**Kick-off: vertical take-off delivery and survey drone**

Our dealers' customers survey land and deliver small parcels from fields without a runway. Multicopters don't give them the range. We will build a battery-powered drone that takes off and lands vertically, and cruises on a fixed wing.

**Flight**
- Span 2.5 m.
- Payload 1 kg, as a parcel of up to 90 x 75 x 100 mm.
- 9.9 kg ready to fly, without payload.
- 2.5 h in cruise, and 90 km/h in level flight.
- Vertical thrust of at least 1.6 times the take-off weight.
- Autopilot and control surfaces stay powered if any one battery supply fails.

**Ground**
- Dealers stock chargers for 6-cell lithium packs of 22.2 V. No supply may exceed 44.4 V nominal.
- One person sets it up in the field with hand tools. Taken apart, no piece is longer than 1.2 m.
- It stands on rough grass with 140 mm free under the belly.
- It survives a level drop of 10 cm, and a touchdown with 1 m/s of side drift.
- It works on dry days up to 35 °C and stands in full sun between flights.
- Dealers replace damaged wings, tails and rotor drives without returning the aircraft to us.

**Business**
We plan 120 aircraft a year. This is a premium product: flight performance comes before unit cost, but the run won't carry heavy tooling.

We have a general prototype and small-series workshop for wood, plastics and metal, with paint and electronics benches. Our suppliers cast, mould, machine, press, extrude, print, form sheet, sew and assemble circuit boards. None of us does composite lay-up, though carbon tube and propellers can be bought from stock.

**Design reasoning**

**1. What the brief loads onto the airframe**

My estimate for the aircraft with payload is 12.3 kg, so I size for that: 12.3 x 9.81 = 121 N. It leaves out about 0.4 kg of cables, which raise the loads that go with weight by 3 %. The main cases are:
- hover, at 30 N a rotor
- full vertical thrust
- a 1.8 g pull-up at 28 m/s, which is 217 N on the wing
- a 10 cm drop, which I estimate at 4.5 times the standing load

**2. Separate drives for lifting and cruising**

Tilting rotors would save a motor. But each would have to suit both 30 N in hover and about 2.5 N in fast forward flight, and every tilt bearing would carry flight loads. I use four fixed lift rotors on two booms and one pusher at the tail.

Lift propellers are 520 mm across. Ideal hover power goes with 1/diameter, so 400 mm ones would need 30 % more. Diagonal rotors turn alike, so that torque differences steer yaw.

**3. A wing that fits between the rotor discs**

The rotors stand 780 mm apart fore and aft, which leaves 780 - 520 = 260 mm between discs. The wing's chord is 244 mm at the root, 183 mm at the booms and 118 mm where the tip begins, for 0.38 m² in all. A 0.55 m² wing of the same plan would be about 265 mm deep at the booms, so its edges would reach under the discs.

The price is a fast stall. At a lift coefficient of 1.2, √(2 x 121 / (1.225 x 0.38 x 1.2)) = 21 m/s. The rotors therefore stop only above 24 m/s, and cruise is 25 m/s. The tips have 3° of washout, so that they stall last.

The tail is an inverted V between the booms. It needs two surfaces and two servos, where a tailplane with two fins needs at least three surfaces.

**4. Keeping the booms from twisting the wing**

The centre spar is a bought carbon tube, 40 x 20 x 1 mm. Its closed section is about 3.5 times as stiff in torsion as a round 20 mm tube of the same wall. Its flats also set the angle of the boom seats. I estimate 1.3° of boom twist at full pitch control.

Outboard of the wing bolts, plywood webs part the 1 mm centre skins into strips of at most 56 mm against buckling. Outer skins are 0.8 mm.

**5. Joints a dealer can undo**

- **Outer panels** slide on a 13.9 mm carbon joiner, 155 mm into each side. In the pull-up a panel lifts about 47 N at 0.28 m, so 13 N m / 117 mm³ = 111 MPa, against roughly 400 MPa in compression for carbon tube with mostly lengthwise fibres; the supplier's data must confirm that. A pin and one M3 screw complete the joint.
- **Rotor arms** have a 20 mm aluminium spigot in a socket and an M30 x 1 ring nut. At full thrust the front spigot sees 58 N x 256 mm / 367 mm³ = 40 MPa at its mouth. A key pin clocks it before the electrical contacts meet.
- **The tail** comes off at two M22 x 1 rings and splits at the apex.

**6. Torque at each axis**

| Axis | Needed | Available |
|---|---|---|
| Lift rotor | 0.82 N m in hover (estimate), 0.85 with the cables | 0.9 rated, 1.6 peak |
| Pusher | 320 W in cruise (estimate); 0.6 N m even at 5,000 rpm | 1.0 rated, 1.2 peak |
| Aileron | 480 Pa x 0.379 x 0.031² m³ = 0.17 N m at a hinge coefficient of 1 | 0.5 rated, 0.7 peak |
| Ruddervator | 0.14 N m by the same sum | 0.5 rated, 0.7 peak |

All rotors are driven directly, each on two ball bearings that also take its thrust. Each servo drives its surface 1:1 through 14 mm arms.

**7. Two battery systems, one hatch**

Two 5.6 Ah packs in series give 44.4 V for lift. At 35 A they last 5.6 / 35 x 60 = 9.6 min of hover. One 22.2 V, 30 Ah pack feeds the pusher. Diodes let either system supply both regulators, for autopilot and servos.

The cruise pack is heavy, so it sits under the wing. It slides 193 mm forward to come out of the hatch, after the lift packs. The centre of gravity lies about 8 mm ahead of the rotors' centre, so the front pair carries only 8 / 390 = 2 % more than its even share.

Lift leads run through the wing and booms to controllers inside the motor mounts, where aluminium lids cool them. Full thrust takes an estimated 107 A through 110 A plugs, too close for an estimate to settle. The current must be measured before release, and full throttle capped or the plugs and board enlarged if it is higher.

**8. Landing on three fins**

One leg stands under the nose and two splay at the rear, with feet about 605 mm apart. Three feet always touch uneven ground. Each rear foot carries 29 N standing and about 130 N after the drop. The legs are hollow, with inner webs.

**9. How the main families are made at 120 a year**

- **Fuselage halves and skins:** formed ASA sheet, which stands sunlight. Tools are cheap, but shapes must release and openings need cutter radii. Laminate would be lighter, but nobody we use lays it up.
- **Legs, wing tips, seats, hatch, control surfaces:** sintered PA12. It needs no tools and allows inner webs, but closed rooms need an exit for powder.
- **Frames, floors, plain ribs:** laser-cut birch plywood, with tabs, slots or notches that set their places.
- **Couplings and motor mounts:** 6061-T6, turned, and milled or drilled where they need it.
- **Gap strips and servo covers:** cut from polycarbonate sheet; the strips are also curved.
- **Bought:** carbon tubes, motors, propellers, controllers, servos, packs, autopilot, radios, connectors and fasteners.

**10. Order of assembly**

1. Build the plywood structure on the bench with its avionics tray.
2. Lay it in the right shell, add the hatch rim and close the left shell.
3. Fit pitot tube and lamps, and pass the pusher's controller and the radios through door and hatch.
4. Screw on the legs, then the pusher and its cowl.
5. Build the centre wing round its spar, with boom seats and boom roots bonded in the master jig. Bond its skins, like those of panels and tail, at 50 °C or more, so that they are taut at any lower temperature. Bolt it on with four M5.
6. Bond on the wing fairing, then add panels and arms.
7. Couple the tail, whose booms were bonded on their spigots in the master jig, so that both keyways stand true.
8. Load the packs with their plugs apart, close the door and fit the propellers. Join the plugs last and close the hatch. The model's own order joins them before the propellers go on; don't follow it there, as a live motor could start under your hands.

**11. Service**

Arms, panels and tail unplug as units. The fairing has key holes over the wing bolts, and the leads have 100 mm of slack to lift the wing. The pusher is reached by removing its propeller and cowl. Changing a parcel means undoing the belly door's four M4 screws, which is slow.

**12. Check against the brief**

| Target | Verdict |
|---|---|
| Span 2.5 m | Met: 2,500 mm |
| 1 kg parcel, 90 x 75 x 100 mm | Size met: opening 102 x 84 mm, 113 mm from door ribs to tray. Load to be tested |
| Survey | Open: the belly door has no camera window or mount in the model yet. The buyer must name the camera |
| 9.9 kg without payload | Missed: about 11.3 kg, plus about 0.4 kg of cables. 1.8 kg must come out of lift packs, printed parts and motor mounts; a weight budget has to share it out and show that it can be found. Smaller packs cost hover time and, at 25 A per Ah, still need 107 / 25 = 4.3 Ah for full thrust |
| 2.5 h cruise | Missed: 666 Wh / 320 W = 2.1 h, or about 2.0 h with the cables. At 9.9 kg plus parcel, flown at 23.5 m/s, it is 666 / (320 x (10.9 / 12.3)^1.5) = 2.5 h; the rotors can then stop above 24 x √(10.9 / 12.3) = 22.6 m/s. Any reserve needs denser cells |
| 90 km/h level | To be tested: estimated 24 N of thrust against 10 N of drag at 28 m/s |
| Thrust 1.6 times weight | To be tested: estimated 232 / 121 = 1.9, or 1.86 with the cables |
| Power after one battery failure | To be tested: the diode supply is laid out for it |
| 6-cell packs, 44.4 V | Met: all three packs are 6-cell, and the two in series give 2 x 22.2 = 44.4 V |
| One person, hand tools | To be tested |
| No piece over 1.2 m | Met: fuselage with centre wing, 1,072 mm over the propeller nut |
| 140 mm under the belly | Met: about 164 mm under the nose leg's screw heads. Behind the belly, the pusher's blade tips pass 138 mm above the ground. If the buyer wants 140 mm there too, the propeller must shrink or the motor rise |
| 10 cm drop | To be tested: about 36 MPa in the leg root, against 48 |
| 1 m/s side drift | To be tested: about 34 MPa in the nose leg, against 48 |
| 35 °C and full sun | To be tested: skins hotter than at their bonding may wrinkle. White ones reach about 50 °C in such sun, so those of wing and tail are bonded at least that warm, at a temperature still to be measured on a painted sample. As they cool they pull on their bonds, which must also be tested at the coldest the aircraft will meet. Lift motors, controllers and packs need their temperatures measured in a 35 °C hover, after standing in the sun |
| Dealer replacement | To be tested for all units, by swapping spares between aircraft. Outer panels and front rotor arms unplug, but their fit hangs on printed holes and bonded sleeves, with only 0.3 mm of play at a panel's locating pin. For spares to fit, boom seats, boom roots, rear arms and tail booms are bonded in one master jig; bonded in place, each would suit only its own aircraft |
| Unit cost | Not costed. Forming tools and master jig must be quoted too, to show that 120 a year can carry them |

The main weakness is mass. It raises the stall speed, shortens the flight and leaves the lift motors within a tenth of their rated torque in hover.

The model that follows has neither the 1.8 kg taken out, nor the denser cells, nor a window and mount for the camera, and all three hold up its release.

design.py (build123d, millimetres) builds the pieces and their assembly, and ends with product, the parts list, where each made piece names the folder of its shop programs. Its other words: bodies: what moves as one, the first standing still; joins: how the copies of a body hold; joints: a tree, each at 0 in the pose drawn; loops: pins that close a linkage; cables: drawn only; order: each copy with the way it comes from, and how far; show: about six seconds of the product at work; carries: the load of its use; yearly: how many are made in a year; spec: the ratings, loads, sizes and flows of such a product; drives: what moves each axis; tools: tool points with their payload; balances: it walks, flies, swims or balances. Part 1 of 4:

FILE: design.py
"""Lift-plus-cruise VTOL aircraft: four lift rotors on two booms, a pusher, a high wing and an inverted V-tail. The nose points to -x."""

import math
from bisect import bisect
from functools import cache
from itertools import accumulate

from build123d import *


CUT, KEEP = Mode.SUBTRACT, Mode.INTERSECT
SIDES = (-1, 1)  # left, right
GLUE = 0.1  # bond line
RIM = 0.09  # half the bond line between two formed halves
SEAM = 0.4  # gap round lids
PLY = 3  # frames, floors, ribs and webs
TAB, TAB_PLAY = 12, 0.1  # plywood tabs, and their play a side
ROUTER_R = 3.2  # corners of routed openings
BACKING, BACKING_WALL = 20, 0.9  # the strips that are bonded behind the seams of shells and skins

# Fuselage. Rows: x, half width, bottom, top, height of the widest line, fullness above and below it, lean of the upper sides.
POD = [(-622, 3, 212, 218, 215, 2, 2, 0), (-620, 8, 208, 224, 215, 2.2, 2, 0), (-613, 17, 202, 235, 216, 2.7, 2.1, 0.03), (-598, 29, 194, 250, 218, 3.6, 2.2, 0.06),
       (-560, 48, 183, 277, 223, 4.8, 2.4, 0.1), (-510, 63, 176, 306, 231, 5.4, 2.6, 0.13), (-457, 73, 172, 332, 239, 5.4, 2.7, 0.16), (-400, 80, 170, 355, 247, 5, 2.8, 0.19),
       (-360, 83, 170, 364, 252, 4.4, 2.8, 0.19), (-300, 86, 170, 367, 255, 3.7, 2.8, 0.17), (-220, 87, 170, 373, 258, 3.3, 2.8, 0.14), (-140, 87, 171, 388, 262, 3, 2.8, 0.14),
       (-50, 86, 172, 402, 268, 2.9, 2.8, 0.14), (20, 84, 173, 400, 274, 2.9, 2.8, 0.13), (110, 77, 174, 383, 284, 2.9, 2.8, 0.1), (200, 65, 175, 370, 295, 2.9, 2.7, 0.08),
       (290, 49, 178, 358, 306, 2.7, 2.5, 0.04), (335, 42, 182, 352, 311, 2.5, 2.3, 0), (357, 38, 195, 349, 313, 2.4, 2.2, 0), (368, 36, 236, 347, 313, 2.3, 2.1, 0),
       (378, 33, 266, 345, 313, 2.1, 2, 0), (390, 30, 283, 343, 313, 2, 2, 0)]
SHELL = 1
COWL_X, COWL_WALL = 358, 1.2  # the tail cowl comes off for the pusher motor
COWL_SCREW_ZS, COWL_SEAT_X, COWL_PEG_Y, COWL_PEG_D = (222, 260), 348, 32, 6
POD_DRAFT = math.tan(math.radians(1.5))  # at crown and keel
ROOM = SHELL + GLUE
HATCH = [(-368, 420), (-368, 356), (-346, 331), (-225, 329), (-176, 376), (-176, 420)]  # seen from the side
LEDGE, LEDGE_LAP, LEDGE_WALL = 6, 7, 1.5  # the rim that the hatch lies on
TONGUE, TONGUE_LEDGE = (10, 3, 360.7, 25), 3.5  # the hatch's tongue: half width, reach under the rim, top, slope; the rim is narrower there
DISH = [(343, -312, -240, 19, 13), (378, -356, -188, 44, 24)]  # grip recess: z, front, rear, half width at the front and at the rear
HANDLE = [(-345, 344, 5, 3), (-320, 355, 5, 3), (-285, 364, 7, 3.5), (-245, 367, 8, 3.5), (-210, 368, 6, 3), (-190, 368, 4, 2.5)]  # x, z, half width, half height
HATCH_MAGNETS, HATCH_MAGNET_Z, MAGNET = [(-197, side * 32) for side in SIDES], 365, (8, 3)
FAIRING_FOOT, FAIRING_BEAD, KEY_WAY = 3, (18, 3), 5  # wing fairing: its blunt corners above the chord; length and wall of its stiff ends; holes for the wing bolts' key
FAIRING_LAND = (46, 2)  # inner edge and thickness of the flanges that it is bonded by
DOOR = [(-14, 150), (-14, 183), (122, 183), (122, 150)]  # belly door of the payload bay
DOOR_XS, DOOR_Y, DOOR_SEAT_Z, NUT_BOSS = (-6, 114), 26, 186, 9
DOOR_SCREWS = [(x, side * DOOR_Y) for x in DOOR_XS for side in SIDES]
PAYLOAD_WAY = (3, 105, -42, 42)  # passes a load of 100 x 80 x 110
PAYLOAD_STRAPS, DOOR_RIB, DOOR_RIB_TOP, DOOR_SLOT = (22, 86), 3, 190, (182, 184.5)
PITOT_X, PITOT_Z, PITOT_D, PITOT_LENGTH = -507, 317, 4, 62
PITOT_HUMP = [(PITOT_X, 325, 17), (-446, 334, 15)]  # x, top, half width
STATIC_AT, STATIC_WAY, STATIC_HOLE, STATIC_PORT, STATIC_TEE = (-443, 72.1, 275), (-0.15, 1, 0.1), 1.5, 8, 5  # a static port in each flank; length of a port, body of their tee
LAMP_X, LAMP_Y, LAMP_Z, LAMP_LENGTH, LAMP_R = -216, 71, 256, 92, 22
PITOT_END_X, LAMP_END_X = -459, -171  # blunt ends in place of feather edges
LED_Y, LED_D = 82.5, 5
NOSE_FRAME_X, MAIN_FRAME_X, REAR_FRAME_X, LEG_FRAME_X = -388, -150, 125, 225  # front faces
FIREWALL_X, FIREWALL = 338, 4
FLOOR_Z, TRAY_Z, NOSE_TRAY_Z, SHELF_Z, RAIL_Z, RAIL = 191, 303, 240, 250, 336, 9  # undersides
FLOOR_TOP, TRAY_TOP = FLOOR_Z + PLY, TRAY_Z + PLY
FLOOR_TAB_Y, TRAY_TAB_Y, RAIL_TAB_Y, SHELF_TAB_Y, STOP_TAB_Y = 24, 62, 42, 36, 22
SHELF_ARM_Y, SHELF_ARM, YOKE_TAB_Z = 16, 16, 196  # the shelf's arms and the yoke's tab set the firewall
NOSE_STRIP_X, NOSE_PAD_X = -600, -460  # front ends
TRAY_HALF, RAIL_INNER = 60, 31
LOOM_Y, LOOM_Z, LOOM_HOLE = 68, 262, 14  # the nose and lamp leads run along the sides

# Power and avionics
LIFT_PACK, LIFT_PACK_X = (140, 47, 60), -284
CRUISE_PACK, CRUISE_PACK_X = (140, 94, 104), -90
CRUISE_SLIDE = 193  # forward to the hatch
RIBBON_T, RIBBON_Z, RIBBON_LOOP = 0.5, 266, 28  # the cruise pack's pull ribbon
STOP_X, FRONT_STOP_X = CRUISE_PACK_X + CRUISE_PACK[0] / 2 + RIBBON_T, LIFT_PACK_X - LIFT_PACK[0] / 2 - PLY
STOP_HALF = 42
GUIDE_Y, GUIDE_TAB_XS, FENCE = CRUISE_PACK[1] / 2 + 2, (-122, -56), 30  # inner face and tabs of the guides; height of guides and front stop
FOAM, FOAM_X, FOAM_Y = (100, 10, 6), -85, 40  # pressed to 5 by the cruise pack
STRAP_W, STRAP_T = 20, 1.2
LIFT_STRAPS, BELT_Z, CRUISE_STRAP_ZS, CRUISE_STRAP_Y = (-320, -248), 206, (213, 241), 60
LIFT_SOCKET, CRUISE_SOCKET = (32, 16, 8), (22, 11, 5.5)  # QS8 and XT90, which can't be mixed up: width, height, half the pitch of the poles
SOCKET_Z, LIFT_SOCKET_YS, CRUISE_SOCKET_Y = 318, (-19, 19), 52
SWITCH_AT, SWITCH_WAY, SWITCH_D, SWITCH_GRIP = (-128, 86.8, 276), (0.004, 1, 0.03), 12, 1.2  # on the right flank
BOARD, BOARD_X, BOARD_SPACER = (96, 74, 1.6), -78, 8
STANDOFF_M, STANDOFF_AF, COUNTERSINK = 3, 5.5, 6.7  # ISO 10642 heads lie flush above the cruise pack
BOARD_HOLES = [(x, y) for x in (-8, 24) for y in (-28.5, 28.5)]
WIRE_X, SIGNAL_X, REGULATOR_OUTLETS, BACKUP_INLET = -40, 22, ((2, -30), (14, -30)), (23, -9)  # on the board
WIRE_YS = [y + way * LIFT_SOCKET[2] for y in LIFT_SOCKET_YS for way in SIDES]
BOARD_TOP = TRAY_TOP + BOARD_SPACER + BOARD[2]
FEED_YS, FEED_POLE = (-27, -9, 9, 27), 3.6  # the board's XT60 outlets: left rear, left front, right front, right rear; half the pitch of the poles
AUTOPILOT, AUTOPILOT_X, DAMPER = (84, 44, 16), 78, (12, 12, 6)
REGULATOR, REGULATOR_XS, REGULATOR_Y = (40, 18, 10), (-52, 8), -48
SENSOR, SENSOR_X, SENSOR_Y = (34, 22, 15), -98, 50
PUSHER_ESC, PUSHER_ESC_Y, PUSHER_ESC_Z = (62, 34, 16), 40, 263  # upright on the rear frame, where the belly door reaches it
RADIO, TELEMETRY_AT, RECEIVER_AT = (44, 22, 11), (26, -53), (-414, 38)  # under the avionics tray and on the nose tray, 440 apart
GNSS_X, AIRSPEED_X = -480, -418

# Wing: straight taper out to the tip joint, then the upswept tip.
WING_Z = 356
SKIN = 0.8
INNER = SKIN + 0.15
CENTRE_SKIN, CENTRE_INNER = 1, 1.19
ROOT_Y, JOINT_Y, TIP_Y, SEMI_SPAN = 75, 506, 888, 1250
PANEL_Y = JOINT_Y + 0.3
LEAD_X, LEAD_SWEEP = -148, 0.135
TRAIL_X, TRAIL_SWEEP = 108, -0.02
TIP = [(920, 1, -22, 90), (950, 3, -13, 92), (985, 9, 0, 96), (1030, 21, 17, 102), (1085, 40, 42, 110), (1160, 67, 76, 122), (1230, 92, 107, 134), (SEMI_SPAN, 99, 119, 137)]  # y, rise, leading and trailing edge
TIP_WALL, TIP_HOLLOW_END = 1, 1110
WASHOUT, WASHOUT_Y = 3, 1060  # the tip twists nose down by that angle at that station, so that it stalls last
TIP_LIE, RUDDER_LIE = (-14, 0, -4), (0, 0, 34)  # long pieces lie aslant in the printer
# Sections in per cent of the chord: place, upper side, lower side. The wing's is a Clark Y of 13 %, the tail's a symmetric one of 12 %
WING_FOIL = [(0, 0, 0), (0.5, 1.3, -1.2), (2, 2.85, -2.25), (5, 4.95, -2.9), (10, 7.05, -3.3), (16, 8.7, -3.35), (22, 9.6, -3.12), (30, 10.15, -2.8), (40, 10.2, -2.4), (50, 9.6, -2),
             (60, 8.5, -1.6), (70, 6.9, -1.2), (80, 4.9, -0.8), (90, 2.6, -0.4), (100, 0, 0)]
TAIL_FOIL = [(u, h, -h) for u, h in [(0, 0), (0.5, 1.2), (2, 2.35), (5, 3.55), (10, 4.7), (16, 5.4), (22, 5.8), (30, 6), (40, 5.8), (50, 5.2), (60, 4.24), (70, 3.18), (80, 2.12), (90, 1.06), (100, 0)]]
WING_FLANK, TAIL_FLANK = 0.04, 0.106  # slope of the flat undersides
TRAIL_LAND = 0.2  # half the room between the skins at the trailing edge
BOX, BOX_WALL, BOX_R, BOX_X, BOX_Z, BOX_END = (40, 20), 1, 2, -22, 7.1, 482  # the centre spar, which also takes the booms' torque
BOX_FRONT, BOX_BACK, BOX_TOP = BOX_X - BOX[0] / 2, BOX_X + BOX[0] / 2, BOX_Z + BOX[1] / 2
BOX_GRIP, BOX_COLLAR, BOX_PLUG = 2.5, 8, 8  # wall of the fittings round it, half the length of a bolt rib's collar, length of the plugs in it
SPAR_X, SPAR_Z, SPAR_D, JOINER_D, JOINER_BORE = -18, 6.2, 16, 14, 12  # the joiner's sleeves
JOINER_GRIP = 155  # each side of the joint
OUTER_SPAR_X, OUTER_SPAR_Z, OUTER_SPAR_D, OUTER_SPAR_END = 3, 4.5, 10, 932
WEB_X, NOSE_WEB_X, THIN_PLY = 55, -82, 1.5
SPAR_WEB_XS = (BOX_FRONT - GLUE - THIN_PLY, BOX_BACK + GLUE)
LEAD_LAP, LEAD_NOTCH, LEAD_END = 10, 3, 1  # depth of the leading-edge strips and of their notches for the ribs; room at their ends
LEAD_LIE = 28  # the centre ones lie aslant in the printer
CENTRE_RIBS, OUTER_RIBS = (160, 310), (580, 656, 775)
DUCT_X, DUCT_Z, DUCT = 19.5, 6, (28, 10)  # cable way through the ribs
BOLT_XS, BOLT_Y, BOLT_SEAT, BOLT_BOSS, BOLT_WELL = (-95, 42), 42, 3, 16, 10.4  # four M5
TEE_NUT_D, TEE_NUT_LENGTH, TEE_NUT_FLANGE = 6.5, 6.8, 1.2
WING_BOLTS = [(x, side * BOLT_Y) for x in BOLT_XS for side in SIDES]
WING_SLOT = (21, 38, 62)  # cable entry: x, length, width
SEAT_Y, SPIGOT, ROOT_RIB = 446, 8, 4
LATCH_X, LATCH_Y, PIN_X, PIN_Z, PIN_HOLE, AILERON_PLUG_X = -52, 497, 46, 4.5, 6.3, 30

# Control surfaces, in the frame of their hinge: x aft along the flat underside, y along the hinge, z up
AILERON_CHORD, AILERON_LENGTH, AILERON_HEIGHT = 31, 379, 9.8
RUDDER_CHORD, RUDDER_LENGTH, RUDDER_HEIGHT = 26, 439, 6.8
FLAP_RANGE, FLAP_WALL, HINGE_GAP = 25, 0.9, 0.7
TAPE_W, TAPE_T = 16, 0.2  # skin hinge
HINGE_Z = -GLUE - TAPE_T / 2
STRIP_T, STRIP_START, STRIP_ARC = 0.3, 62, 68  # curved strip over the hinge gap
HORN_T, HORN_ARM, HORN_ROOT = 1.5, 14, (9, 17)
SERVO, SERVO_X, SERVO_Y, SERVO_Z = (23.5, 26, 10), -46, -30, -1.1  # size and lowest corner
SHAFT_X, SHAFT_Z = -40, 3.9
COVER_T = 1
SERVO_WINDOW = (-54, -14.5, -33.5, 13.5)
SERVO_SCREWS = [(-49.5, -17), (-19, -17), (-34, 8.5)]
LINK_ENDS = (Vector(0, 0, HINGE_Z - HORN_ARM), Vector(SHAFT_X, 0, SHAFT_Z - HORN_ARM))
LINK_LENGTH = (LINK_ENDS[1] - LINK_ENDS[0]).length
FLAP_WEB_X = -12

# Booms and couplings. A coupling's z runs away from the wing, from the mouth of its socket.
BOOM_Y, BOOM_Z, BOOM_D, BOOM_BORE = 470, 342, 22, 20
BOOM_DROP = WING_Z - BOOM_Z
TUBE_SEAT = BOOM_D + 0.15
MOUTHS = {-1: -134, 1: 154}
SLEEVE_D, SOCKET_LENGTH, SOCKET_DEPTH, SPIGOT_SLEEVE = 25, 66, 40, 48
RING_D, RING_THREAD, RING_SKIRT, RING_LIP, THREAD_LENGTH = 33, 30, 24, 12, 16  # M30 x 1
FLANGE_D, FLANGE, SPIGOT_BORE = 28.5, 4, 17
SLEEVE_RIVETS, RIVET_HOLE = (-58, 38), 3.1
KEY_D, KEY_HOLE, KEY_LEAD, KEY_FLARE = 2, 2.1, 11, (3, 1.5)  # a cross pin runs that far up a flared keyway, and so clocks the spigot before the contacts meet
ARM_KEY, TAIL_KEY = 4, 6  # lengths
PLUG_LENGTH, PLUG_PEG, RECEPTACLE_LENGTH, RECEPTACLE_PEG, CONTACT = 16, 14.5, 12, 5, 6  # a peg on each connector clocks it in its seat
LOCK_GROOVE, LOCK_CORD = (28, 2.4), 1.5  # an O-ring under each ring nut keeps it from shaking loose
ARM_START, ARM_LENGTH, ARM_PIN = 8, 201, 12
SADDLE_XS, SADDLE_W, SADDLE_HALF, SADDLE_EAR, SADDLE_SCREW_Y, SADDLE_R, SADDLE_FLAT = (-38, 55), 12, 22.5, 4, 18, 14.5, 14
BOOM_SLOT = (3, 37, 13)  # cable entry: from, to, width

# Rotors
ROTOR_X, LIFT_PROP_D, HUB, PROP_SCREW_X = 390, 520, 6, 6
LIFT_BLADE = [(10, 22, 0, 5, 0), (30, 22, 10, 4.4, 1), (55, 38, 22, 4, 7), (85, 48, 20, 3.6, 11), (130, 45, 16, 3, 10), (180, 35, 13, 2.3, 7), (230, 22, 10, 1.5, 3), (252, 13, 9, 1, 2), (LIFT_PROP_D / 2, 5, 9, 0.5, 2)]
MOUNT_R, MOUNT_HALF, MOUNT_NECK, MOUNT_SLEEVE = 29, 13, 40, 25.4
MOUNT_REACH = {-1: 90, 1: 52}  # the sleeve toward the wing
MOUNT_TAIL, MOUNT_TAIL_D, MOUNT_WAY, MOUNT_TAIL_WAY = 76, 23, 19, 14
POCKET_R, DECK, LID_R, LID_T, LID_SCREW_Y, LID_BOSS_R = 24, 3, 24.8, 1.52, 20.5, 4.2
PHASE_X, PHASE_HOLE, SHAFT_HOLE = -17, 10, 12
LIFT_ESC, GNSS, AIRSPEED = (32, 9), (50, 14), (26, 20, 12)
# Outrunners: bell diameter, its steel wall, height, stator diameter, stack, tooth width, slots, poles, shaft, bearing, mounting circle and thread
LIFT_MOTOR = dict(bell=60, wall=1.6, height=28, stator=52, stack=12, tooth=2.4, slots=24, poles=28, shaft=6, bearing=13, circle=25, thread=3)
PUSHER_MOTOR = dict(bell=50, wall=2.4, height=72, stator=41, stack=38, tooth=3.4, slots=12, poles=14, shaft=8, bearing=16, circle=30, thread=4)
PUSHER_Z, PUSHER_PROP_D, PUSHER_HUB, PUSHER_TURN = 313, 350, 12, 3
PUSHER_BLADE = [(9, 16, 0, 9, 0), (26, 15, 35, 6.5, 0), (50, 22, 38, 4.5, 0), (80, 24, 32, 3.4, 0), (120, 21, 26, 2.4, 0), (155, 14, 21, 1.5, 1), (PUSHER_PROP_D / 2, 5, 18, 0.6, 3)]
CROSS_T, CROSS_R, CROSS_ARM = 3.04, 30, 11
SPINNER_D, SPINNER_LENGTH, SPINNER_THREAD = 30, 19, 11.5
TOMMY_D, TOMMY_Z = 4, 13.5  # cross hole for the bar that tightens the nut

# Tail. A panel's y runs up its slope from the boom.
TAIL_X, TAIL_CHORD, TAIL_SLOPE, APEX_R = 704, 106, 32.3, 90
TAIL_BOOM_D, TAIL_BOOM_BORE, TAIL_BOOM_GRIP, CORNER_D = 16, 14, 38, 19
TAIL_BEND = BOOM_Y / math.cos(math.radians(TAIL_SLOPE)) - APEX_R * math.tan(math.radians(TAIL_SLOPE))
TAIL_START, TAIL_END = 22, 463
TAIL_HALF = (TAIL_END - TAIL_START) / 2
TAIL_SPAR_X, TAIL_SPAR_D, TAIL_RIB_Y, TAIL_DUCT_X = 20, 8, 110, 46
APEX_SCREWS, APEX_SCREW_Y, APEX_TONGUE = (24, 46), 10, (17, 53, 17)
TAIL_MOUTH, TAIL_RING_D, TAIL_THREAD, TAIL_THREAD_LENGTH, TAIL_RING_LIP = 475, 25, 22, 7, 4.5  # M22 x 1
TAIL_SHANK, TAIL_SOCKET_LENGTH, TAIL_SPIGOT_D, TAIL_SPIGOT, TAIL_FLANGE_D, TAIL_FLANGE, TAIL_WAY = 18, 36, 13, 29, 20.6, 2.5, 10
TAIL_KEY_Z, TAIL_RECEPTACLE_Z = KEY_LEAD - TAIL_SPIGOT, -TAIL_SPIGOT - 0.2

# Legs. Rows: distance from the root, leading edge, trailing edge, thickness.
LEG_WALL, CUFF = 1.2, 2
LEG_WEB, NOSE_WEBS, REAR_WEBS = 1, (0.22, 0.42, 0.62), (0.15, 0.29, 0.43, 0.57, 0.71)  # thickness, and places along the chord: they keep the walls from buckling
NOSE_LEG_Z = 182
NOSE_LEG = [(0, -479, -382, 20), (30, -459, -372, 18), (90, -418, -350, 14), (150, -377, -329, 11), (168, -365, -325, 10), (178, -357, -329, 8), (NOSE_LEG_Z, -350, -337, 6)]
NOSE_SCREWS, NOSE_SEAT_Z, NOSE_INSERT_Z = [(x, y) for x in (-446, -402) for y in (-16, 16)], 166, 176
NOSE_ROOT, NOSE_CELLS, POWDER_HOLE = 20, (0.12, 0.32, 0.52, 0.72), 4  # the leg is solid that far down, with a hole to empty each cell
NOSE_SEAT_RIM = 5  # the plinth that the four screws bear on reaches that far round them
NOSE_BOSS, NOSE_PAD_HALF, NOSE_PAD_WALL, NOSE_PAD_TOP = 10, 26, 3, 190  # the pad's rear bosses run into a wall that is bonded to the nose frame
REAR_LEG_Z, REAR_LEG_SLOPE = 206, 34
REAR_LEG = [(15, 178, 356, 20), (100, 211, 363, 17), (240, 265, 374, 12), (350, 308, 381, 9), (360, 313, 381, 8), (365, 320, 379, 5)]
LEG_JOINT, LEG_SPIGOT = 68, 30  # where the blade meets its root
CUFF_BOX, REAR_CUFF = (222, 320, 229), 3.5  # from, to, top; thickness
LEG_SCREWS = [(240, 57, 170), (305, 45, 174)]  # x, and the seats of the upper and the lower screw
LEG_UPPER_Z, LEG_LOWER_Y, LEG_GRIP, LEG_BOSS = 220, 11, 10, 9
GUSSET, GUSSET_TIP, ROOT_WEB = 6, 6, 2.5  # a gusset ties each pair of bosses to the leg, and goes on inside it as a web


# ---- Features and bodies

def block(x0, x1, y0, y1, z0, z1, mode=Mode.ADD):
    add(Solid.make_box(abs(x1 - x0), abs(y1 - y0), abs(z1 - z0), Plane((min(x0, x1), min(y0, y1), min(z0, z1)))), mode=mode)


def rod(d, a, b, mode=Mode.ADD):
    """A round boss or hole from a to b."""
    way = Vector(b) - Vector(a)
    add(Solid.make_cylinder(d / 2, way.length, Plane(a, z_dir=way)), mode=mode)


def turned(outline, mode=Mode.ADD, at=Location()):
    """An outline of (diameter, z), revolved about z."""
    add(at * Solid.revolve(Face(Wire.make_polygon([(d / 2, 0, z) for d, z in outline])), 360, Axis.Z), mode=mode)


def across(outline, y0, y1, radius=0.0, grow=0.0):
    """An outline of (x, z) with rounded corners, drawn across from y0 to y1."""
    rim = Wire.make_polygon([(x, y0, z) for x, z in outline])
    face = Face(rim.offset_2d(grow, kind=Kind.INTERSECTION) if grow else rim)
    return Solid.extrude(face.fillet_2d(radius, face.vertices()) if radius else face, (0, y1 - y0, 0))


def window(u0, u1, v0, v1, radius, plane=Plane.XY, w0=-500, w1=500, mode=CUT):
    """A rounded rectangle on that plane, from w0 to w1 along its normal."""
    face = Face(Wire.make_polygon([(u0, v0, w0), (u1, v0, w0), (u1, v1, w0), (u0, v1, w0)]))
    add(plane.location * Solid.extrude(face.fillet_2d(radius, face.vertices()) if radius else face, (0, 0, w1 - w0)), mode=mode)


def laid(piece, turn):
    """The piece as it lies in the printer."""
    with BuildPart() as lying:
        add(turn * piece)
    return lying.part


def spline(points):
    return Edge.make_spline([Vector(p) for p in points], parameters=list(range(len(points))))


def closed(*runs):
    """A wire through runs of points: a spline through each, and straight lines between them."""
    edges = []
    for run, after in zip(runs, (*runs[1:], runs[0])):
        edges += [spline(run)] if len(run) > 2 else [Edge.make_line(*run)] if len(run) == 2 else []
        edges += [Edge.make_line(run[-1], after[0])] if (Vector(run[-1]) - Vector(after[0])).length > 1e-6 else []
    return Wire(edges)


def fair(rows, count):
    """Rows at even steps, on curves that pass through the given ones and never overshoot them."""
    steps = [math.hypot(b[0] - a[0], max(abs(v - u) for u, v in zip(a[1:4], b[1:4]))) ** 0.7 for a, b in zip(rows, rows[1:])]
    rates = [[(v - u) / h for u, v in zip(a, b)] for a, b, h in zip(rows, rows[1:], steps)]
    slopes = [rates[0], *([2 * p * q / (p + q) if p * q > 0 else 0 for p, q in zip(a, b)] for a, b in zip(rates, rates[1:])), rates[-1]]
    out = []
    for i in range(count):
        s, k = i * sum(steps) / (count - 1), 0
        while k < len(steps) - 1 and s > steps[k]:
            s, k = s - steps[k], k + 1
        t, h = s / steps[k], steps[k]
        out.append([(1 + 2 * t) * (1 - t) ** 2 * a + t * (1 - t) ** 2 * h * p + t * t * (3 - 2 * t) * b + t * t * (t - 1) * h * q for a, b, p, q in zip(rows[k], rows[k + 1], slopes[k], slopes[k + 1])])
    return out


def pod_side(x, half, low, high, mid, above, below, lean, count=8):
    """Points up the right side of one fuselage section, from keel to crown."""
    quarters = []
    for reach, power, slant in ((low - mid, below, 0), (high - mid, above, lean)):
        turns = [k * math.pi / 400 for k in range(201)]
        unit = [(math.cos(t) / (r := (abs(math.cos(t)) ** power + math.sin(t) ** power) ** (1 / power)), math.sin(t) / r) for t in turns]
        fine = [Vector(x, y := half * c * (1 - slant * s * s), mid + (reach - math.copysign(POD_DRAFT * y, reach)) * s) for c, s in unit]
        run = [0, *accumulate((b - a).length for a, b in zip(fine, fine[1:]))]
        spots = [(bisect(run, s := run[-1] * k / count) - 1, s) for k in range(1, count)]
        quarters.append([fine[0], *(fine[i] + (fine[i + 1] - fine[i]) * ((s - run[i]) / (run[i + 1] - run[i])) for i, s in spots), Vector(x, 0, mid + reach)])
    return quarters[0][:0:-1] + quarters[1]


@cache
def pod_net():
    """The right side of the fuselage as a net of points, each with its outward normal."""
    net = [pod_side(*row) for row in fair(POD, 49)]
    flip = lambda p: Vector(p.X, -p.Y, p.Z)
    out = []
    for i, row in enumerate(net):
        ring = [flip(row[1]), *row, flip(row[-2])]
        out.append([(p, (ring[j + 2] - ring[j]).cross(net[min(i + 1, len(net) - 1)][j] - net[max(i - 1, 0)][j]).normalized()) for j, p in enumerate(row)])
    return out


@cache
def pod(depth, x0, x1):
    """The fuselage's body between x0 and x1 and a little beyond, depth under its skin."""
    wires, net = [], pod_net()
    places = [row[0][0].X for row in net]
    rows = net[max(bisect(places, x0) - 2, 0):bisect(places, x1) + 2]
    for row in rows:
        side = pod_arc(row, depth, row is rows[0] or row is rows[-1], 0)
        wires.append(Wire([side, side.mirror(Plane.XZ)]))
    return Solid.make_loft(wires)


def pod_arc(row, depth, flat, rim=RIM):
    """The right side of a section, from keel to crown; a flat one stays in its plane."""
    side = [p - (Vector(0, n.Y, n.Z) / max(1 - n.X ** 2, 0.3) if flat else n) * depth for p, n in row]
    side[0], side[-1] = (Vector(q.X, rim, q.Z) for q in (side[0], side[-1]))
    ways = [Vector(0, 1, POD_DRAFT) * (side[1] - side[0]).length, Vector(0, -1, POD_DRAFT) * (side[-1] - side[-2]).length]
    return Edge.make_spline(side, ways, parameters=list(range(len(side))), scale=False)


def foil(table, lead, trail, depth):
    """Upper and lower side of a section as (x, height) from nose to tail, depth under the outer face."""
    chord, sides = trail - lead - 2 * SKIN, []
    for column, way in ((1, 1), (2, -1)):
        line = [(lead + SKIN + row[0] * chord / 100, row[column] * chord / 100 + way * TRAIL_LAND * (row[0] > 0)) for row in table]
        side = [(lead + depth, 0)]
        for before, (x, h), after in zip(line, line[1:], [*line[2:], line[-1]]):
            slope = math.atan2(after[1] - before[1], after[0] - before[0])
            side.append((x - way * (SKIN - depth) * math.sin(slope), h + way * (SKIN - depth) * math.cos(slope)))
        side[-1] = (trail - depth, side[-1][1]) if depth < SKIN else (side[-1][0], way * max(way * side[-1][1], 0.7 * TRAIL_LAND))
        sides.append(side)
    return sides


def wing_edges(y):
    reach = max(abs(y), ROOT_Y)
    return LEAD_X + LEAD_SWEEP * reach, TRAIL_X + TRAIL_SWEEP * reach


def wing_foil(y, depth=0.0):
    return foil(WING_FOIL, *wing_edges(y), depth)


def tail_foil(depth=0.0):
    return foil(TAIL_FOIL, 0, TAIL_CHORD, depth)


def foil_wire(sides, y, rise=0.0):
    """A section across y; its lower side may be left off."""
    return closed(*([(x, y, h + rise) for x, h in side[::way]] for side, way in zip(sides, (1, -1))))


@cache
def wing(depth, *stations):
    """The wing's body about its chord plane, depth under the outer face."""
    return Solid.make_loft([foil_wire(wing_foil(y, depth), y) for y in stations], ruled=True)


@cache
def tail(depth, y0, y1):
    """A length of the tail's body: the leading edge lies on the y axis."""
    return Solid.extrude(Face(foil_wire(tail_foil(depth), y0)), (0, y1 - y0, 0))


def fin(rows, depth=0.0):
    """A streamlined leg that hangs down from z = 0."""
    shape = [(0, 0), (0.02, 0.39), (0.1, 0.78), (0.3, 1), (0.55, 0.86), (0.8, 0.5), (1, 0.12)]
    wires = []
    for s, lead, trail, thick in fair(rows, 18):
        lead, trail, half = lead + 1.5 * depth, trail - 8 * depth, thick / 2 - depth
        side = [(lead + u * (trail - lead), h * half, -s) for u, h in shape]
        wires.append(closed(side[:0:-1] + [(x, -y, z) for x, y, z in side]))
    return Solid.make_loft(wires)


def fin_hollow(rows, depth, webs=(), start=0.0):
    """The room inside a leg, parted by webs from start down to the fourth row."""
    (s0, *root), (s1, *foot) = rows[0], rows[3]
    with BuildPart() as room:
        add(fin(rows[:4], depth))
        for place in webs:
            x0, x1 = (lead + place * (trail - lead) for lead, trail, _ in (root, foot))
            top, end = ((x0 + (x1 - x0) * (s - s0) / (s1 - s0), -s) for s in (start, s1 + 1))
            add(across([(x + side * LEG_WEB / 2, z) for (x, z), side in ((top, -1), (top, 1), (end, 1), (end, -1))], -20, 20), mode=CUT)
    return room.part


def blade(rows, hand):
    """A twisted blade along +x. Rows: radius, chord, blade angle, thickness, sweep."""
    shape = [(0.5, 0.02, 0), (0.25, 0.55, -0.05), (-0.05, 0.85, -0.15), (-0.3, 0.75, -0.25), (-0.45, 0.35, -0.22)]
    wires = []
    for r, chord, angle, thick, sweep in fair(rows, 14):
        c, s = math.cos(math.radians(angle)), math.sin(math.radians(angle))
        flat = [(u * chord, top * thick + 0.15) for u, top, _ in shape] + [(-0.5 * chord, 0)] + [(u * chord, low * thick - 0.15) for u, _, low in shape[::-1]]
        wires.append(closed([(r, -hand * (sweep + u * c + (h - 0.3 * thick) * s), (h - 0.3 * thick) * c - u * s) for u, h in flat]))
    return Solid.make_loft(wires)


# ---- Fuselage

def wing_cutout():
    """The opening for the wing and its fairing, seen from the side."""
    lower = wing_foil(0, -0.6)[1]
    lead, trail = wing_edges(0)
    return [(lead - 0.6, 420), (lead - 0.6, WING_Z + lower[2][1] + 1), *((x, WING_Z + h - 0.2) for x, h in (lower[3], lower[5])), (trail + 0.6, WING_Z + lower[-1][1] - 0.4), (trail + 0.6, 420)]


def shell_openings():
    return [(HATCH, 8), (wing_cutout(), ROUTER_R), (DOOR, 8)]


def switch_hole():
    return SWITCH_D + 0.2, Vector(SWITCH_AT) + Vector(SWITCH_WAY) * 4, Vector(SWITCH_AT) - Vector(SWITCH_WAY) * 8


def shell_holes():
    """Diameter, start and end of the drilled holes that both halves have, on the right side."""
    return [(LED_D + 1.2, (LAMP_X, 95, LAMP_Z), (LAMP_X, 78, LAMP_Z)), (PITOT_D + 2, (PITOT_X, 0, PITOT_Z), (PITOT_X + PITOT_LENGTH, 0, PITOT_Z)),
            *((4.5, (x, y, NOSE_SEAT_Z), (x, y, NOSE_SEAT_Z + 16)) for x, y in NOSE_SCREWS if y > 0),
            *((4.5, seat, Vector(seat) - Vector(way) * 14) for seat, way in leg_screws(1)),
            (STATIC_HOLE, Vector(STATIC_AT) + Vector(STATIC_WAY) * 3, Vector(STATIC_AT) - Vector(STATIC_WAY) * 2)]


@cache
def shell_half():
    net, wires = pod_net(), []
    for row in net:
        outer, inner = (pod_arc(row, depth, row is net[0] or row is net[-1]) for depth in (0, SHELL))
        wires.append(Wire([outer, Edge.make_line(outer @ 1, inner @ 1), inner, Edge.make_line(inner @ 0, outer @ 0)]))
    with BuildPart() as shell:
        add(Solid.make_loft(wires))
        x, z = POD[0][0], POD[0][4]
        block(x + 0.15, x + SHELL, RIM + 0.05, 2, z - 2, z + 2)  # closes the nose
        block(COWL_X, COWL_X + 100, -10, 100, 150, 400, CUT)
        for outline, radius in shell_openings():
            add(across(outline, -10, 120, radius), mode=CUT)
        for hole in shell_holes():
            rod(*hole, CUT)
    return shell.part


def mirrored(piece):
    with BuildPart() as other:
        add(piece)
        mirror(about=Plane.XZ, mode=Mode.REPLACE)
    return other.part


def make_shell_right():
    with BuildPart() as shell:
        add(shell_half())
        rod(*switch_hole(), CUT)
    return shell.part


def make_shell_left():
    return mirrored(shell_half())


def seam_strip(x0, x1, z0, z1):
    """Lies inside the shells and laps both, across the seam at crown or keel"""
    with BuildPart() as strip:
        block(x0, x1, -BACKING / 2, BACKING / 2, z0, z1)
        add(pod(ROOM + BACKING_WALL, x0, x1), mode=CUT)
        add(pod(ROOM, x0, x1), mode=KEEP)
    return strip.part


def make_nose_strip():
    """Backs crown and keel of the nose; a post joins its two legs"""
    x0, x1 = NOSE_STRIP_X, NOSE_FRAME_X - GLUE
    with BuildPart() as strip:
        block(x0, x1, -BACKING / 2, BACKING / 2, 150, 420)
        add(pod(ROOM + BACKING_WALL, x0, x1), mode=CUT)
        block(x0, x0 + 1.5, -BACKING / 2, BACKING / 2, 150, 420)
        add(pod(ROOM, x0, x1), mode=KEEP)
        block(NOSE_PAD_X - GLUE, 0, -BACKING, BACKING, 150, NOSE_TRAY_Z, CUT)
        rod(PITOT_D + 2, (PITOT_X, 0, PITOT_Z), (PITOT_X + PITOT_LENGTH, 0, PITOT_Z), CUT)
    return strip.part


def make_front_keel_strip():
    return seam_strip(NOSE_FRAME_X + PLY + GLUE, DOOR[0][0] - 1, 150, FLOOR_Z)


def make_rear_keel_strip():
    return seam_strip(REAR_FRAME_X + PLY + GLUE, LEG_FRAME_X - GLUE, 150, FLOOR_Z)


def make_crown_strip():
    return seam_strip(wing_edges(0)[1] + 2, FIREWALL_X - GLUE, RAIL_Z, 420)


def make_tail_cowl():
    """Two pegs locate it in the firewall and two screws hold it. The cooling air leaves between it and the motor"""
    end, foot = POD[-1][0], FIREWALL_X + FIREWALL
    with BuildPart() as cowl:
        block(COWL_X + SEAM, end - 0.2, -60, 60, 180, 360)
        add(pod(COWL_WALL, FIREWALL_X, end), mode=CUT)
        for side in SIDES:
            turned([(0, 0), (COWL_PEG_D - 1, 0), (COWL_PEG_D, 0.5), (COWL_PEG_D, 48), (0, 48)], at=Pos(FIREWALL_X, side * COWL_PEG_Y, PUSHER_Z) * Rot(0, 90, 0))
        for z in COWL_SCREW_ZS:
            rod(10, (foot, 0, z), (end - 1, 0, z))
        add(pod(0, FIREWALL_X, end), mode=KEEP)
        for z in COWL_SCREW_ZS:
            rod(3.4, (foot, 0, z), (end, 0, z), CUT)
            rod(6.6, (COWL_SEAT_X, 0, z), (end, 0, z), CUT)
    return cowl.part


def dish(grow):
    """The grip recess in the hatch."""
    wires = []
    for (z, front, rear, wide, narrow), drop in zip(DISH, (grow, 0)):
        face = Face(Wire.make_polygon([(x, side * (half + 1.3 * grow), z - drop) for x, half, side in ((front - 2 * grow, wide, -1), (rear + 2 * grow, narrow, -1), (rear + 2 * grow, narrow, 1), (front - 2 * grow, wide, 1))]))
        wires.append(face.fillet_2d(10 + grow, face.vertices()).outer_wire())
    return Solid.make_loft(wires, ruled=True)


def hatch_pod(depth):
    return pod(depth, HATCH[0][0] - LEDGE_LAP, HATCH[-1][0] + LEDGE_LAP)


def make_hatch():
    """A tongue at the front goes under the rim, and two magnets hold the rear. The tongue's top slopes, so that it slides out as the rear is lifted"""
    lip, (half, reach, top, slope) = HATCH[0][0] + TONGUE_LEDGE, TONGUE
    tip = top - (reach + 1) * math.tan(math.radians(slope))
    with BuildPart() as hatch:
        add(across(HATCH, -120, 120, 8 - SEAM, -SEAM))
        add(hatch_pod(SHELL), mode=CUT)
        add(dish(SHELL))
        add(across([(lip + 1, 370), (lip + 1, top), (lip - reach, tip), (lip - reach, tip - 2), (lip + 5, tip - 2), (lip + 5, 370)], -half, half))
        for x, y in HATCH_MAGNETS:
            rod(MAGNET[0] + 3, (x, y, HATCH_MAGNET_Z), (x, y, 385))
            rod(MAGNET[0] + GLUE, (x, y, HATCH_MAGNET_Z), (x, y, HATCH_MAGNET_Z + MAGNET[1]), CUT)
        add(hatch_pod(0), mode=KEEP)
        add(dish(0), mode=CUT)
    return hatch.part


def make_handle():
    with BuildPart() as handle:
        for x, z, wide, high in fair(HANDLE, 9):
            with BuildSketch(Plane.YZ.offset(x)):
                with Locations((0, z)):
                    Ellipse(wide, high)
        loft()
        add(dish(-0.05), mode=KEEP)
    return handle.part


def make_hatch_rim():
    with BuildPart() as rim:
        add(across(HATCH, -120, 120, 8 + LEDGE_LAP, LEDGE_LAP))
        add(across(HATCH, -121, 121, 4, -LEDGE), mode=CUT)
        add(hatch_pod(ROOM + LEDGE_WALL), mode=CUT)
        window(HATCH[0][0] + TONGUE_LEDGE, HATCH[0][0] + 3 * LEDGE, -TONGUE[0] - 2, TONGUE[0] + 2, 1.5)
        for x, y in HATCH_MAGNETS:
            window(x - 6, x + 15, y - 6, y + 6, 4, w0=HATCH_MAGNET_Z - 5, w1=HATCH_MAGNET_Z, mode=Mode.ADD)
            window(x + 7, x + 15, y - 6, y + 6, 2, w0=HATCH_MAGNET_Z - 1, w1=385, mode=Mode.ADD)
            rod(MAGNET[0] + GLUE, (x, y, HATCH_MAGNET_Z), (x, y, HATCH_MAGNET_Z - MAGNET[1]), CUT)
        add(hatch_pod(ROOM), mode=KEEP)
    return rim.part


def make_wing_fairing():
    """The hump, bonded on the wing. It keeps the wing bolts captive, and a tube leads the key to each"""
    lead, trail = wing_edges(0)
    lead, trail = lead + SEAM, trail - SEAM
    with BuildPart() as fairing:
        block(lead, trail, -100, 100, WING_Z + FAIRING_FOOT, 420)
        add(pod(SHELL, lead, trail), mode=CUT)
        for x0, x1 in ((lead, lead + FAIRING_BEAD[0]), (trail - FAIRING_BEAD[0], trail)):
            block(x0, x1, -100, 100, WING_Z + FAIRING_FOOT, 420)
            add(pod(FAIRING_BEAD[1], x0, x1), mode=CUT)
        for side in SIDES:
            add(Pos(0, 0, WING_Z) * wing(-FAIRING_LAND[1], side * FAIRING_LAND[0], side * (ROOT_Y - 1)))
        block(lead, trail, -100, 100, WING_Z + FAIRING_FOOT, 420, KEEP)
        for x, y in WING_BOLTS:
            rod(BOLT_WELL + 4, (x, y, WING_Z + 10), (x, y, 410))
        add(Pos(0, 0, WING_Z) * wing(-GLUE, -ROOT_Y, ROOT_Y), mode=CUT)
        add(pod(0, lead, trail), mode=KEEP)
        for x, y in WING_BOLTS:
            rod(BOLT_WELL, (x, y, WING_Z), (x, y, WING_Z + BOLT_SEAT + 15.5), CUT)
            rod(KEY_WAY, (x, y, WING_Z), (x, y, 410), CUT)
    return fairing.part


def make_belly_door():
    """Carries the payload, which is strapped on its two ribs"""
    x0, x1 = DOOR[0][0], DOOR[-1][0]
    with BuildPart() as door:
        add(across(DOOR, -120, 120, 8 - SEAM, -SEAM))
        add(pod(SHELL, x0, x1), mode=CUT)
        for x, y in DOOR_SCREWS:
            rod(12, (x, y, 165), (x, y, FLOOR_Z))
        for side in SIDES:
            block(*DOOR_XS, side * DOOR_Y - DOOR_RIB / 2, side * DOOR_Y + DOOR_RIB / 2, 165, DOOR_RIB_TOP)
        add(pod(0, x0, x1), mode=KEEP)
        for x, y in DOOR_SCREWS:
            rod(9, (x, y, 160), (x, y, DOOR_SEAT_Z), CUT)
            rod(4.5, (x, y, 160), (x, y, FLOOR_Z), CUT)
        for x in PAYLOAD_STRAPS:
            window(x - STRAP_W / 2 - 1, x + STRAP_W / 2 + 1, *DOOR_SLOT, 1, Plane.XZ, -DOOR_Y - 2, DOOR_Y + 2)
        for x in (44, 54, 64):  # cooling air inlets
            window(x - 2, x + 2, -18, 18, 1.9, w0=160, w1=185)
    return door.part


def make_pitot_hump():
    with BuildPart() as hump:
        for x, top, half in PITOT_HUMP:
            with BuildSketch(Plane.YZ.offset(x)) as face:
                Polygon((-half - 4, 296), (half + 4, 296), (half - 2, top), (2 - half, top), align=None)
                fillet(face.vertices().group_by(Axis.Y)[-1], 7)
        loft()
        block(PITOT_END_X, 0, -50, 50, 290, 350, CUT)
        add(pod(-GLUE, PITOT_X, PITOT_HUMP[1][0]), mode=CUT)
        rod(PITOT_D + GLUE, (PITOT_X, 0, PITOT_Z), (PITOT_X + PITOT_LENGTH, 0, PITOT_Z), CUT)
    return hump.part


def make_lamp_lens_right():
    start = LAMP_X - 0.3 * LAMP_LENGTH
    with BuildPart() as lens:
        with BuildSketch(Plane.XY.offset(LAMP_Z)):
            with BuildLine():
                drop = Spline([(start + u * LAMP_LENGTH, LAMP_Y + r * LAMP_R) for u, r in ((0, 0.55), (0.08, 0.84), (0.3, 1), (0.6, 0.91), (1, 0.62))])
                Polyline(drop @ 1, (start + LAMP_LENGTH, LAMP_Y), (start, LAMP_Y), drop @ 0)
            make_face()
        revolve(axis=Axis((0, LAMP_Y, LAMP_Z), (1, 0, 0)))
        block(start - 1, LAMP_END_X, LAMP_Y + 5, 120, 200, 300, KEEP)
        add(pod(-GLUE, start, start + LAMP_LENGTH), mode=CUT)
        rod(LED_D + GLUE, (LAMP_X, 80, LAMP_Z), (LAMP_X, LED_Y + 8.8, LAMP_Z), CUT)
    return lens.part


def make_lamp_lens_left():
    return mirrored(make_lamp_lens_right())


def make_nose_leg():
    """Its solid root ties the two walls to the foot plate against a side load."""
    (_, x0, root_trail, _), (s, lead, x1, _) = NOSE_LEG[:2]
    (front, left), (rear, right) = NOSE_SCREWS[0], NOSE_SCREWS[-1]
    hang = Pos(0, 0, NOSE_LEG_Z)
    with BuildPart() as hollow:
        add(fin_hollow(NOSE_LEG, LEG_WALL, NOSE_WEBS))
        block(x0, x1, -20, 20, 0, -NOSE_ROOT, CUT)
        for place in NOSE_CELLS:
            rod(POWDER_HOLE, (x0 + place * (root_trail - x0), 0, 0), (lead + place * (x1 - lead), 0, -s))
    with BuildPart() as leg:
        window(x0 + 4, x1 - 2, -23, 23, 12, w0=155, w1=190, mode=Mode.ADD)  # the foot plate under the belly
        add(pod(-CUFF, x0, x1), mode=KEEP)
        add(hang * fin(NOSE_LEG))
        window(front - NOSE_SEAT_RIM, rear + NOSE_SEAT_RIM, left - NOSE_SEAT_RIM, right + NOSE_SEAT_RIM, NOSE_SEAT_RIM, w0=NOSE_SEAT_Z, w1=185, mode=Mode.ADD)
        for x, y in NOSE_SCREWS:
            rod(4.5, (x, y, 160), (x, y, 190), CUT)
        add(pod(-GLUE, x0, x1), mode=CUT)
        add(hang * hollow.part, mode=CUT)
    return leg.part


def make_nose_pad():
    x0 = NOSE_PAD_X
    with BuildPart() as pad:
        window(x0, NOSE_FRAME_X - GLUE, -NOSE_PAD_HALF, NOSE_PAD_HALF, 3, w0=160, w1=190, mode=Mode.ADD)
        add(pod(ROOM + 2, x0, NOSE_FRAME_X), mode=CUT)
        block(NOSE_FRAME_X - GLUE - NOSE_PAD_WALL, NOSE_FRAME_X - GLUE, -NOSE_PAD_HALF, NOSE_PAD_HALF, 160, NOSE_PAD_TOP)
        for x, y in NOSE_SCREWS:
            rod(NOSE_BOSS, (x, y, 160), (x, y, NOSE_INSERT_Z + 8))
        for y in {y for _, y in NOSE_SCREWS}:
            block(NOSE_SCREWS[0][0], NOSE_FRAME_X - GLUE, y - 1.5, y + 1.5, 160, NOSE_INSERT_Z + 7)
            block(NOSE_SCREWS[-1][0], NOSE_FRAME_X - GLUE, y - NOSE_BOSS / 2, y + NOSE_BOSS / 2, 160, NOSE_INSERT_Z + 8)
        add(pod(ROOM, x0, NOSE_FRAME_X), mode=KEEP)
        for x, y in NOSE_SCREWS:
            rod(5, (x, y, 160), (x, y, NOSE_INSERT_Z + 6), CUT)
            rod(4.4, (x, y, 160), (x, y, 190), CUT)
    return pad.part


def leg_screws(side):
    """Seat and direction of the four screws of one rear leg."""
    return [((x, side * seat, LEG_UPPER_Z), (0, side, 0)) for x, seat, _ in LEG_SCREWS] + [((x, side * LEG_LOWER_Y, seat), (0, 0, -1)) for x, _, seat in LEG_SCREWS]


def splay(side):
    return Pos(0, 0, REAR_LEG_Z) * Rot(side * (90 - REAR_LEG_SLOPE), 0, 0)


def leg_core(depth, start, end, webs=()):
    """A length of the rear leg's body, depth under its skin."""
    with BuildPart() as core:
        add(fin_hollow([(s - 1, *rest) for s, *rest in REAR_LEG], depth, webs, LEG_JOINT + LEG_SPIGOT + 0.5))
        block(0, 500, -20, 20, -start, -end, KEEP)
    return core.part


def make_rear_leg():
    with BuildPart() as leg:
        add(fin(REAR_LEG))
        block(0, 500, -20, 20, 0, -LEG_JOINT - GLUE, CUT)
        add(leg_core(LEG_WALL, LEG_JOINT, REAR_LEG[-1][0], REAR_WEBS), mode=CUT)
    return leg.part


@cache
def make_leg_root_right():
    x0, x1, top = CUFF_BOX
    tips = [spot(splay(1), 0, way * GUSSET_TIP, 2 - LEG_JOINT)[1:] for way in SIDES]
    with BuildPart() as stub:
        add(fin(REAR_LEG))
        block(0, 500, -20, 20, 0, -LEG_JOINT, KEEP)
        add(leg_core(LEG_WALL + GLUE, LEG_JOINT - 2, LEG_JOINT + LEG_SPIGOT))
    with BuildPart() as hollow:
        add(leg_core(2 * LEG_WALL + GLUE, 0, LEG_JOINT + LEG_SPIGOT + 1))
        for x, *_ in LEG_SCREWS:
            block(x - ROOT_WEB / 2, x + ROOT_WEB / 2, -20, 20, 0, -200, CUT)
    with BuildPart() as root:
        add(across([(x0, 150), (x1, 150), (x1, top), (x0, top)], 0.5, 90, 8))
        add(pod(-REAR_CUFF, x0, x1), mode=KEEP)
        add(splay(1) * stub.part)
        for x, upper, lower in LEG_SCREWS:
            with BuildSketch(Plane.YZ.offset(x)):
                Polygon((LEG_LOWER_Y, lower), (LEG_LOWER_Y + LEG_BOSS / 2, lower), *tips, (upper, LEG_UPPER_Z - LEG_BOSS / 2), (upper, LEG_UPPER_Z), (LEG_LOWER_Y, LEG_UPPER_Z), align=None)
            extrude(amount=GUSSET / 2, both=True)
        for seat, way in leg_screws(1):
            rod(LEG_BOSS, seat, Vector(seat) - Vector(way) * LEG_GRIP)
            rod(4.5, seat, Vector(seat) - Vector(way) * (LEG_GRIP + 2), CUT)
        add(pod(-GLUE, REAR_LEG[0][1], REAR_LEG[1][2] + 5), mode=CUT)
        add(splay(1) * hollow.part, mode=CUT)
        block(0, 500, -30, 0.5, 0, 300, CUT)
    return root.part


def make_leg_root_left():
    return mirrored(make_leg_root_right())

def make_leg_yoke():
    """Ties the two leg roots together between leg frame and firewall, and backs the keel's seam there"""
    x0, x1, end = LEG_FRAME_X + PLY + GLUE, LEG_SCREWS[1][0], FIREWALL_X - GLUE
    with BuildPart() as yoke:
        block(x0, end, -BACKING / 2, BACKING / 2, 160, 200)
        add(pod(ROOM + BACKING_WALL, x0, end), mode=CUT)
        block(x0, end, -1, 1, 160, LEG_UPPER_Z - 8)
        block(x0, x1, -80, 80, LEG_UPPER_Z - 9, LEG_UPPER_Z - 7)
        block(x0, x0 + 2, -80, 80, 160, LEG_UPPER_Z - 7)
        window(-22, 22, 190, LEG_UPPER_Z - 14, 6, Plane.YZ, x0 - 1, x0 + 3)
        block(x0, x0 + 3, -1, 1, 160, LEG_UPPER_Z - 8)
        for x, _, lower in LEG_SCREWS:
            block(x - 1.25, x + 1.25, -80, 80, 160, LEG_UPPER_Z)
            rod(10, (x, -80, LEG_UPPER_Z), (x, 80, LEG_UPPER_Z))
            block(x - 5, x + 5, -LEG_LOWER_Y, LEG_LOWER_Y, 160, lower + LEG_GRIP + 2)
            for side in SIDES:
                rod(10, (x, side * LEG_LOWER_Y, 160), (x, side * LEG_LOWER_Y, lower + LEG_GRIP + 10))
        for side in SIDES:
            window(LEG_SCREWS[0][0] + 8, x1 - 8, side * 17 - 11, side * 17 + 11, 6, w0=LEG_UPPER_Z - 10, w1=LEG_UPPER_Z)
        add(pod(ROOM, x0, end), mode=KEEP)
        block(end - 1, FIREWALL_X + FIREWALL, -PLY / 2, PLY / 2, YOKE_TAB_Z, YOKE_TAB_Z + TAB)
        for seat, way in leg_screws(-1) + leg_screws(1):
            rod(5, seat, Vector(seat) - Vector(way) * (LEG_GRIP + 6), CUT)
            rod(4.4, seat, Vector(seat) - Vector(way) * (LEG_GRIP + 8.5), CUT)
    return yoke.part


def frame_blank(x, thick=PLY, depth=ROOM + 0.05):
    """A plate that fills the fuselage at its narrower face."""
    face = section(pod(depth, x, x + thick), Plane.YZ.offset(x + thick * (x > 0)), mode=Mode.PRIVATE).face()
    extrude(face, thick, dir=(-1 if x > 0 else 1, 0, 0))


def notched_blank(x, z0, z1):
    """A frame that lets a seam strip pass at its keel or crown, which lies between z0 and z1."""
    frame_blank(x)
    block(x - 1, x + PLY + 1, -BACKING / 2 - GLUE, BACKING / 2 + GLUE, z0, z1, CUT)
    frame_blank(x, PLY, ROOM + BACKING_WALL + 0.05)


def frame_slots(y, z, high=PLY, wide=TAB):
    for side in SIDES:
        window(side * y - wide / 2 - TAB_PLAY, side * y + wide / 2 + TAB_PLAY, z - TAB_PLAY, z + high + TAB_PLAY, 0, Plane.YZ)


def frame_holes(x, d, places):
    for y, z in places:
        rod(d, (x - 1, y, z), (x + 10, y, z), CUT)


def make_nose_frame():
    with BuildPart() as frame:
        frame_blank(NOSE_FRAME_X)
        window(-58, 58, NOSE_TRAY_Z + 12, 334, 22, Plane.YZ)
        window(-46, 46, FLOOR_TOP + 10, NOSE_TRAY_Z - 9, 10, Plane.YZ)
        frame_slots(FLOOR_TAB_Y, FLOOR_Z)
        frame_slots(SHELF_TAB_Y, NOSE_TRAY_Z)
    return frame.part


def make_main_frame():
    half = CRUISE_PACK[1] / 2 + 3
    with BuildPart() as frame:
        notched_blank(MAIN_FRAME_X, 150, FLOOR_Z)
        window(-half, half, FLOOR_TOP, TRAY_Z - 2, 2, Plane.YZ)
        for side in SIDES:  # the two floors meet in notches of the sill
            window(side * FLOOR_TAB_Y - TAB - TAB_PLAY, side * FLOOR_TAB_Y + TAB + TAB_PLAY, FLOOR_Z, FLOOR_TOP + 1, 0, Plane.YZ)
        frame_slots(TRAY_TAB_Y, TRAY_Z)
        frame_slots(RAIL_TAB_Y, RAIL_Z, RAIL)
        for y, (wide, high, _) in [*((y, LIFT_SOCKET) for y in LIFT_SOCKET_YS), (CRUISE_SOCKET_Y, CRUISE_SOCKET)]:
            window(y - wide / 2 - GLUE, y + wide / 2 + GLUE, SOCKET_Z - high / 2 - GLUE, SOCKET_Z + high / 2 + GLUE, 2, Plane.YZ)
        frame_holes(MAIN_FRAME_X, LOOM_HOLE, [(side * LOOM_Y, LOOM_Z) for side in SIDES])
        for z in CRUISE_STRAP_ZS:
            for y in (-CRUISE_STRAP_Y, CRUISE_STRAP_Y):
                window(y - 1.6, y + 1.6, z - STRAP_W / 2 - 1, z + STRAP_W / 2 + 1, 1, Plane.YZ)
        window(-28, 28, 337, 373, 14, Plane.YZ)
    return frame.part


def make_rear_frame():
    with BuildPart() as frame:
        notched_blank(REAR_FRAME_X, RAIL_Z, 420)
        window(-52, 18, SHELF_Z + 11, 328, 8, Plane.YZ)
        window(-26, 26, RAIL_Z + 2, 366, 12, Plane.YZ)
        window(-52, 54, FLOOR_TOP + 13, 227, 6, Plane.YZ)  # passes the pusher's leads
        window(-14, 14, FLOOR_Z - 11, FLOOR_Z - 3, 3, Plane.YZ)  # cooling air from the door
        frame_slots(FLOOR_TAB_Y, FLOOR_Z)
        frame_slots(TRAY_TAB_Y, TRAY_Z)
        frame_slots(RAIL_TAB_Y, RAIL_Z, RAIL)
        frame_slots(SHELF_TAB_Y, SHELF_Z)
    return frame.part


def make_leg_frame():
    with BuildPart() as frame:
        notched_blank(LEG_FRAME_X, RAIL_Z, 420)
        window(-44, 44, SHELF_Z + 11, 348, 26, Plane.YZ)
        window(-30, 30, 202, SHELF_Z - 9, 14, Plane.YZ)
        frame_slots(SHELF_ARM_Y, SHELF_Z, wide=SHELF_ARM)
    return frame.part


def cross_points(radius):
    return [(a * radius / math.sqrt(2), b * radius / math.sqrt(2)) for a, b in ((1, 1), (-1, 1), (-1, -1), (1, -1))]


def make_firewall():
    with BuildPart() as wall:
        frame_blank(FIREWALL_X, FIREWALL)
        frame_holes(FIREWALL_X, 40, [(0, PUSHER_Z)])
        frame_holes(FIREWALL_X, 4.5, [(y, PUSHER_Z + z) for y, z in cross_points(CROSS_R)])
        frame_holes(FIREWALL_X, 3.4, [(0, z) for z in COWL_SCREW_ZS])
        frame_holes(FIREWALL_X, COWL_PEG_D + 0.4, [(side * COWL_PEG_Y, PUSHER_Z) for side in SIDES])
        frame_slots(SHELF_ARM_Y, SHELF_Z)
        window(-PLY / 2 - TAB_PLAY, PLY / 2 + TAB_PLAY, YOKE_TAB_Z - TAB_PLAY, YOKE_TAB_Z + TAB + TAB_PLAY, 0, Plane.YZ)
        for side in SIDES:
            for z0, z1 in ((220, SHELF_Z - 6), (SHELF_Z + PLY + 6, 280)):
                window(side * 16 - 7, side * 16 + 7, z0, z1, 6, Plane.YZ)
    return wall.part


def firewall_threads():
    """Thread, y and z of the screws that pass the firewall."""
    return [(4, y, PUSHER_Z + z) for y, z in cross_points(CROSS_R)] + [(3, 0, z) for z in COWL_SCREW_ZS]


def make_nut_plate():
    """Lies on the firewall's front and holds the inserts for motor cross and cowl"""
    with BuildPart() as plate:
        rod(56, (FIREWALL_X, 0, PUSHER_Z), (FIREWALL_X - 2, 0, PUSHER_Z))
        block(FIREWALL_X - 2, FIREWALL_X, -4, 4, COWL_SCREW_ZS[0], PUSHER_Z)
        rod(40, (FIREWALL_X, 0, PUSHER_Z), (FIREWALL_X - 2, 0, PUSHER_Z), CUT)
        for d, y, z in firewall_threads():
            rod(2 * d + 2, (FIREWALL_X, y, z), (FIREWALL_X - NUT_BOSS, y, z))
            insert_hole(d, (FIREWALL_X, y, z), (-1, 0, 0))
    return plate.part


def insert_hole(d, mouth, way):
    """For a heat-set insert 6 long, and the screw's tip beyond it."""
    rod(d + 1, mouth, Vector(mouth) + Vector(way) * 6, CUT)
    rod(d + 0.4, mouth, Vector(mouth) + Vector(way) * NUT_BOSS, CUT)


def deck_blank(x0, x1, z, thick, narrow_z):
    """A level plate between x0 and x1 that fills the fuselage at height narrow_z."""
    face = section(pod(ROOM + 0.05, x0, x1), Plane.XY.offset(narrow_z), mode=Mode.PRIVATE).face()
    extrude(face.moved(Pos(0, 0, z - narrow_z)), thick, dir=(0, 0, 1))
    block(x0, x1, -100, 100, z - 1, z + thick + 1, KEEP)


def tabs(x, way, y, z, thick=PLY, sides=SIDES, length=PLY):
    for side in sides:
        block(x, x + way * length, side * y - TAB / 2, side * y + TAB / 2, z, z + thick)


def make_battery_floor():
    x0 = NOSE_FRAME_X + PLY
    with BuildPart() as floor:
        deck_blank(x0, MAIN_FRAME_X, FLOOR_Z, PLY, FLOOR_Z)
        tabs(x0, -1, FLOOR_TAB_Y, FLOOR_Z)
        tabs(MAIN_FRAME_X, 1, FLOOR_TAB_Y + TAB / 2, FLOOR_Z)
        for x in LIFT_STRAPS:
            for y in (side * (LIFT_PACK[1] + STRAP_T / 2) for side in SIDES):
                window(x - STRAP_W / 2 - 1, x + STRAP_W / 2 + 1, y - 1.6, y + 1.6, 1)
        stop_slots(FRONT_STOP_X)
        for x in (-320, -256, -188):
            window(x - 26, x + 26, -38, 38, 10)
    return floor.part
